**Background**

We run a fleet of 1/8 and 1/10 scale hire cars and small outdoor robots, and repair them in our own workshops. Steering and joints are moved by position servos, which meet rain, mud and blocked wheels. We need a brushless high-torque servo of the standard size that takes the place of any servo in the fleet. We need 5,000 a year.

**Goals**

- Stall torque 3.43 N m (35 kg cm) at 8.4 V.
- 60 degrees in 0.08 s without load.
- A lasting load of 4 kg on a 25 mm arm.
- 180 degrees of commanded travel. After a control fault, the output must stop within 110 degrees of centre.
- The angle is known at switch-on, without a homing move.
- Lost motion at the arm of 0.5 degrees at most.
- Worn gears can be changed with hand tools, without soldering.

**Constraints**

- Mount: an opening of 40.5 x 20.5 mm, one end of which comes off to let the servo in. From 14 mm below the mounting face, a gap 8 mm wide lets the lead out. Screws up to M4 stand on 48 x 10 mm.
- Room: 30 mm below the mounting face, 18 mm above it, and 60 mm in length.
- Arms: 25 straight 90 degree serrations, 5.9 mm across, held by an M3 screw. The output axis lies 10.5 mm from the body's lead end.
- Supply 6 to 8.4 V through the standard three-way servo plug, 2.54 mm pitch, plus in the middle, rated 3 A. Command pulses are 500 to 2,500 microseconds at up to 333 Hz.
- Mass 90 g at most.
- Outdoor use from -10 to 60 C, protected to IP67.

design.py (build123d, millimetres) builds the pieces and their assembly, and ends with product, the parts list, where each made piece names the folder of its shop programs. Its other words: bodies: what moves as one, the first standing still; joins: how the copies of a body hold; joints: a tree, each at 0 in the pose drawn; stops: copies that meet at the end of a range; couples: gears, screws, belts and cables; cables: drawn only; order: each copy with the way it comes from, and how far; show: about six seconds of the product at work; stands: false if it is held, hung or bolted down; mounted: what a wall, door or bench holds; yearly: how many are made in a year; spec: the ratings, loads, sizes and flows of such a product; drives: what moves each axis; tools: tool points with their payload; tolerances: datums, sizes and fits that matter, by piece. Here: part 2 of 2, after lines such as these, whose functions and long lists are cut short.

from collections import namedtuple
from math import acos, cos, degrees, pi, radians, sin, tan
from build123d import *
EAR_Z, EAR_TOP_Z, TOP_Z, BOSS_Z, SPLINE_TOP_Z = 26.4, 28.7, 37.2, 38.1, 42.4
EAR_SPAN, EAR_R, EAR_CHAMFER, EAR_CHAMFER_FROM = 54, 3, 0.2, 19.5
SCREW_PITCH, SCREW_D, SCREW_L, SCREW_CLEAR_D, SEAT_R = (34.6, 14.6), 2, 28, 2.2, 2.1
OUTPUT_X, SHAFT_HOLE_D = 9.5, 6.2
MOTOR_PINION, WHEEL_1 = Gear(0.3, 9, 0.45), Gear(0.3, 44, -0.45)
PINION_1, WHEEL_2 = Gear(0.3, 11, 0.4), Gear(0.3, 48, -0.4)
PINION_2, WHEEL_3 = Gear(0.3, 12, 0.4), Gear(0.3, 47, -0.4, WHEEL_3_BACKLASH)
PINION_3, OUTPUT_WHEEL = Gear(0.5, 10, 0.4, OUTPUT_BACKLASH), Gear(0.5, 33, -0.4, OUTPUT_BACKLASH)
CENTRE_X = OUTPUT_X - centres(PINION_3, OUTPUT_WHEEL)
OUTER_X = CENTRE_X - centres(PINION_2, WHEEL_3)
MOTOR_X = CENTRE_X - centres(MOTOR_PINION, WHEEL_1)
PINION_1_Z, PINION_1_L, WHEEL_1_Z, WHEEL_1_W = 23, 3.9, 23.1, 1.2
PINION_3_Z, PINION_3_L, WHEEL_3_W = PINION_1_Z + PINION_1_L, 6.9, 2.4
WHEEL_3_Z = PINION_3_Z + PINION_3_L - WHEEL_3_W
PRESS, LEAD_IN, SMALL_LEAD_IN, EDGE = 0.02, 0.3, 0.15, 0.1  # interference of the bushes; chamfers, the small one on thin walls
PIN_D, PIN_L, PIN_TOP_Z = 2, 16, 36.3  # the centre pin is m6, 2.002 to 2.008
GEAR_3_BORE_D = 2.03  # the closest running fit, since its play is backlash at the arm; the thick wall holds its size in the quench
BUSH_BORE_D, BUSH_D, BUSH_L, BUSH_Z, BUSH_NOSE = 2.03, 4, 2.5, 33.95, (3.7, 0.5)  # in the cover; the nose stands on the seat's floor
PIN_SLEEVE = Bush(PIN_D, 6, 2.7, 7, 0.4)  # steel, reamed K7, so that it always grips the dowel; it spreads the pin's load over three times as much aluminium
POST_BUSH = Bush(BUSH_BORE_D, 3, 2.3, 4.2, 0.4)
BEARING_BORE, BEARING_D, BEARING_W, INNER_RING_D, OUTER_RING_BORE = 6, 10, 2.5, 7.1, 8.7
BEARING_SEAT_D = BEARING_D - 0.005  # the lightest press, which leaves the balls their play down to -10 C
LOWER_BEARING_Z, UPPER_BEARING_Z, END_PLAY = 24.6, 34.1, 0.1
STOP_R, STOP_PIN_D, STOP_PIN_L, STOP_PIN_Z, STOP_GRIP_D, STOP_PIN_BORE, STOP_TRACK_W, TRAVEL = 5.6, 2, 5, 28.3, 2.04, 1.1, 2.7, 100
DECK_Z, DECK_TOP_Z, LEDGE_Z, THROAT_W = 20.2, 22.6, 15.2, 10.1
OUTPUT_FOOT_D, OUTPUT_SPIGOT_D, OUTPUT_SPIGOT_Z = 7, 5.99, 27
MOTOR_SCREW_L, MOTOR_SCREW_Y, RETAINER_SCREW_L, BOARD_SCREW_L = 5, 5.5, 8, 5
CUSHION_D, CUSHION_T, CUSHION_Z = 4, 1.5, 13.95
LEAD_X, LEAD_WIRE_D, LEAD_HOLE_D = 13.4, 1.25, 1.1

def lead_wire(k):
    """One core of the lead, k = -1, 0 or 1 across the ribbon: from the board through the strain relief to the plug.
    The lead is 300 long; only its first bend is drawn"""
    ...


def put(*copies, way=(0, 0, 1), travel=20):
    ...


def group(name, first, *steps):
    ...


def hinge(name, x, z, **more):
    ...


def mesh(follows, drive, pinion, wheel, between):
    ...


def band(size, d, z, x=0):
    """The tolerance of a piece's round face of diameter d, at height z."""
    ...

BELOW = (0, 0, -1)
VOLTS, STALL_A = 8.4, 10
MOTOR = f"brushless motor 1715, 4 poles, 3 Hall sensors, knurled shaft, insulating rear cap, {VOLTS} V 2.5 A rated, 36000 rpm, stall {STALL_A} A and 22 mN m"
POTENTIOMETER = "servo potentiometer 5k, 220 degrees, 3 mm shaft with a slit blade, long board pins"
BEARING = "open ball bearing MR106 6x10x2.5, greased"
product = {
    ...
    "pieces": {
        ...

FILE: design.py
        "Motor rotor": {"bought": MOTOR, "material": "steel", "finish": "steel", "grams": 4},
        "Potentiometer body": {"bought": POTENTIOMETER, "material": "PBT-GF30", "finish": "black plastic", "grams": 0.9},
        "Potentiometer shaft": {"bought": POTENTIOMETER, "material": "brass", "finish": "brass", "grams": 0.6},
        "Bearing inner ring": {"bought": BEARING, "material": "bearing steel 100Cr6", "finish": "steel", "grams": 0.2},
        "Bearing outer ring": {"bought": BEARING, "material": "bearing steel 100Cr6", "finish": "steel", "grams": 0.45},
        "Centre pin": {"bought": f"hardened dowel pin ISO 8734 {PIN_D}x{PIN_L}, ends ground to length 0/-0.2", "material": "bearing steel 100Cr6", "finish": "steel"},
        "Stop pin": {"bought": f"heavy-duty coiled spring pin ISO 8748 {STOP_PIN_D}x{STOP_PIN_L}", "material": "spring steel", "finish": "blackened steel"},
        "Sensor cushion": {"bought": f"FOOT {CUSHION_D}x{CUSHION_T}", "material": "rubber NBR", "finish": "black rubber"},
        # All eight machine screws are set with thread lock, which no join names
        "Case screw": {"bought": f"ISO4762 M2x{SCREW_L}", "finish": "blackened steel"},
        "Motor screw": {"bought": f"ISO4762 M1.6x{MOTOR_SCREW_L}", "finish": "blackened steel"},
        "Retainer screw": {"bought": f"ISO4762 M1.6x{RETAINER_SCREW_L}", "finish": "blackened steel"},
        "Board screw": {"bought": f"TAPPING 1.6x{BOARD_SCREW_L}", "finish": "zinc steel"},
        "Case seal": {"bought": "O-ring 29x0.6 NBR", "material": "rubber NBR", "finish": "black rubber"},
        "Shaft seal": {"bought": "ORING 5.8x0.8", "material": "rubber NBR", "finish": "black rubber"},
        "Plug": {"bought": "JR servo plug, 3 contacts at 2.54 mm", "material": "PA6", "finish": "black plastic", "grams": 0.6},
    },
    "tolerances": {
        "Gear cover": band("JS6", BEARING_SEAT_D, UPPER_BEARING_Z + BEARING_W / 2, OUTPUT_X),
        "Output gear": band("JS6", BEARING_SEAT_D, BEARING_W / 2),
        "Middle case": band("h8", OUTPUT_SPIGOT_D, LOWER_BEARING_Z + BEARING_W / 2, OUTPUT_X),
        "Pinion 3": band([0, 0.018], GEAR_3_BORE_D, PINION_3_L / 2),
        "Pin sleeve": {"features": [{"at": [d / 2, 0, -PIN_SLEEVE.length / 2], "size": size}
                                    for d, size in ((PIN_SLEEVE.d + PRESS, "js6"), (PIN_SLEEVE.bore, [-0.01, 0]))]},  # the bore is K7
        "Post bush": band("js7", POST_BUSH.d + PRESS, -POST_BUSH.length / 2),
        "Pin bush": band("js7", BUSH_D + PRESS, BUSH_L / 2),
    },
    "bodies": {
        "case": ["Middle case-1"],
        "output": ["Output gear-1", "Stop pin-1", "Bearing outer ring-1", "Bearing inner ring-2", "Potentiometer shaft-1"],
        "gear 3": ["Pinion 3-1", "Wheel 3-1"],
        "gear 2": ["Pinion 2-1", "Wheel 2-1"],
        "gear 1": ["Pinion 1-1", "Wheel 1-1"],
        "rotor": ["Motor rotor-1", "Motor pinion-1"],
    },
    "joins": [
        *[[f"Pinion {k}-1", f"Wheel {k}-1", how] for k in (1, 2, 3) for how in ("press", "weld")],
        ["Motor pinion-1", "Motor rotor-1", "press"],
        ["Stop pin-1", "Output gear-1", "press"],
        ["Bearing outer ring-1", "Output gear-1", "press"],
        ["Bearing outer ring-2", "Gear cover-1", "press"],
        ["Centre pin-1", "Pin sleeve-1", "press"],
        ["Pin sleeve-1", "Middle case-1", "press"],
        ["Post bush-1", "Middle case-1", "press"],
        ["Pin bush-1", "Gear cover-1", "press"],
        ["Pin bush-2", "Gear cover-1", "press"],
        ["Control board-1", "Motor stator-1", "solder"],
        ["Control board-1", "Potentiometer body-1", "solder"],
        ["Thermal pad-1", "Bottom cover-1", "glue"],
        ["Sensor cushion-1", "Potentiometer body-1", "glue"],
        ["Strain relief-1", "Middle case-1", "snap"],
    ],
    "joints": [
        hinge("output", OUTPUT_X, UPPER_BEARING_Z, range=[-TRAVEL, TRAVEL]),
        hinge("gear 3", CENTRE_X, WHEEL_3_Z),
        hinge("gear 2", OUTER_X, WHEEL_3_Z),
        hinge("gear 1", CENTRE_X, WHEEL_1_Z),
        hinge("rotor", MOTOR_X, DECK_Z),
    ],
    "stops": [{"joint": "output", "at": end, "between": ["Stop pin-1", "Gear cover-1"]} for end in (-TRAVEL, TRAVEL)],
    "couples": [
        mesh("gear 3", "output", PINION_3, OUTPUT_WHEEL, ["Pinion 3-1", "Output gear-1"]),
        mesh("gear 2", "gear 3", PINION_2, WHEEL_3, ["Pinion 2-1", "Wheel 3-1"]),
        mesh("gear 1", "gear 2", PINION_1, WHEEL_2, ["Pinion 1-1", "Wheel 2-1"]),
        mesh("rotor", "gear 1", MOTOR_PINION, WHEEL_1, ["Motor pinion-1", "Wheel 1-1"]),
    ],
    # Peak is the stall torque and speed the unloaded one, both at 8.4 V. The peak asks 57% of the greased train, which gives 63 to 75%.
    # The lasting torque is an estimate: it heats the motor by 4.5 W in motion and 2.2 W held, and the case in still air by 45 and 22 K.
    # The controller keeps to 90 degrees each way. It works the current out from supply, duty and speed, holds its mean to the plug's 3 A,
    # and cuts it back when blocked or when the thermistor beside the motor reads 100 C; its firmware is left out
    # As in all servos of this size, stall is a short load: it takes the bearings past their static rating, and bends the centre pin to 1000 MPa.
    "drives": [{"joint": "output", "by": ["Motor stator-1", "Motor rotor-1"], "rated": 1.0, "peak": 3.43, "speed": 750, "brake": False}],
    "tools": [{"on": "Output gear-1", "at": [OUTPUT_X, 0, SPLINE_TOP_Z], "payload_kg": 4}],
    # Supply: one rail, 6 to 8.4 V, 2.3 A at the lasting torque and 10 A at stall, from the battery through the plug, the red and brown cores and J1.
    # Plug and lead are the servo standard's; the controller lets the stall current pass for 0.6 s at most.
    # The board makes 3.3 V, 30 mA, for its controller, the Hall sensors and the potentiometer.
    # Motor: three P/N half bridges with gate drivers, through its own phase pins at J2; its Hall sensors through its pins at J4.
    # Potentiometer: its own three pins at J3, to the controller's converter. Command pulses: the orange core, to J1 and a timer input.
    # There is no brake and no stop button: taking the supply away stops the drive.
    "cables": [
        *[{"d": LEAD_WIRE_D, "finish": colour, "through": lead_wire(k)} for k, colour in ((-1, "#5a3428 plastic"), (0, "#d8281e plastic"), (1, "#f08228 plastic"))],
    ],
    "order": [
        {"put": ["Middle case-1"]},
        group("pin", ["Pin sleeve-1"], put("Centre pin-1", travel=5)),  # on a flat anvil, flush with the sleeve's foot
        put("@pin"),
        put("Post bush-1"),
        group("motor", ["Motor stator-1", "Motor rotor-1"], put("Motor pinion-1", travel=5)),  # the shaft stands on an anvil pin, through the cap
        put("@motor", way=BELOW, travel=25),
        put("Motor screw-1", "Motor screw-2"),
        {"put": ["Strain relief-1"], "path": [[-8, 0, 0], [0, 0, -10]]},  # on its lead, whose crimped contacts go through the window first
        put("Potentiometer body-1", "Potentiometer shaft-1", way=BELOW, travel=28),  # set to mid-travel
        put("Sensor cushion-1", way=BELOW),
        put("Sensor retainer-1", way=BELOW),  # its guides take the sensor's pins and the lead's tinned ends
        put("Retainer screw-1", "Retainer screw-2", way=BELOW),
        put("Control board-1", way=BELOW, travel=6),  # the peg enters first; screwed down, then all fourteen joints are soldered from below
        put("Board screw-1", way=BELOW, travel=8),
        {"put": ["Plug-1"], "from": [0, 1, 0], "travel": 10},
        # Grease: 0.15 cm3 of NLGI 2 lithium grease with MoS2, on the centre pin, in each bore and bush, on all teeth and on the shaft seal, as each goes in
        group("gear 1", ["Wheel 1-1"], put("Pinion 1-1", travel=4)),
        put("@gear 1"),
        group("output", ["Output gear-1"], put("Stop pin-1"), put("Bearing inner ring-1", "Bearing outer ring-1", way=BELOW, travel=5)),
        put("@output"),  # the stop pin toward the cable end
        group("gear 2", ["Wheel 2-1"], put("Pinion 2-1", travel=8)),
        put("@gear 2"),
        group("gear 3", ["Wheel 3-1"], put("Pinion 3-1", way=BELOW, travel=5)),
        put("@gear 3"),
        put("Case seal-2"),
        group("cover", ["Gear cover-1"], put("Shaft seal-1", way=BELOW), put("Bearing inner ring-2", "Bearing outer ring-2", way=BELOW), put("Pin bush-1", "Pin bush-2", way=BELOW)),
        put("@cover"),
        group("bottom", ["Bottom cover-1"], put("Thermal pad-1", travel=8), put("Case seal-1", travel=4)),
        put("@bottom", way=BELOW, travel=10),
        put(*[f"Case screw-{k}" for k in (1, 2, 3, 4)], way=BELOW, travel=34),
    ],
    "show": [{"move": {"output": 90}, "seconds": 1.2}, {"move": {"output": -90}, "seconds": 2}, {"move": {"output": 45}, "seconds": 1.5}, {"move": {"output": 0}, "seconds": 1}],
    "stands": False,
    "mounted": ["Gear cover-1"],
    "spec": {"size": [EAR_SPAN, None, SPLINE_TOP_Z], "mates": [["Output gear-1", "M3"]], "grams": 77, "volts": VOLTS, "ip": 67, "lubricant": "NLGI 2 lithium grease with MoS2, 0.15 cm3",
             "use": "vehicle, outdoor, wet", "celsius": [-10, 60], "loads": [{"joint": "output", "newton_metres": 3.43}]},
}
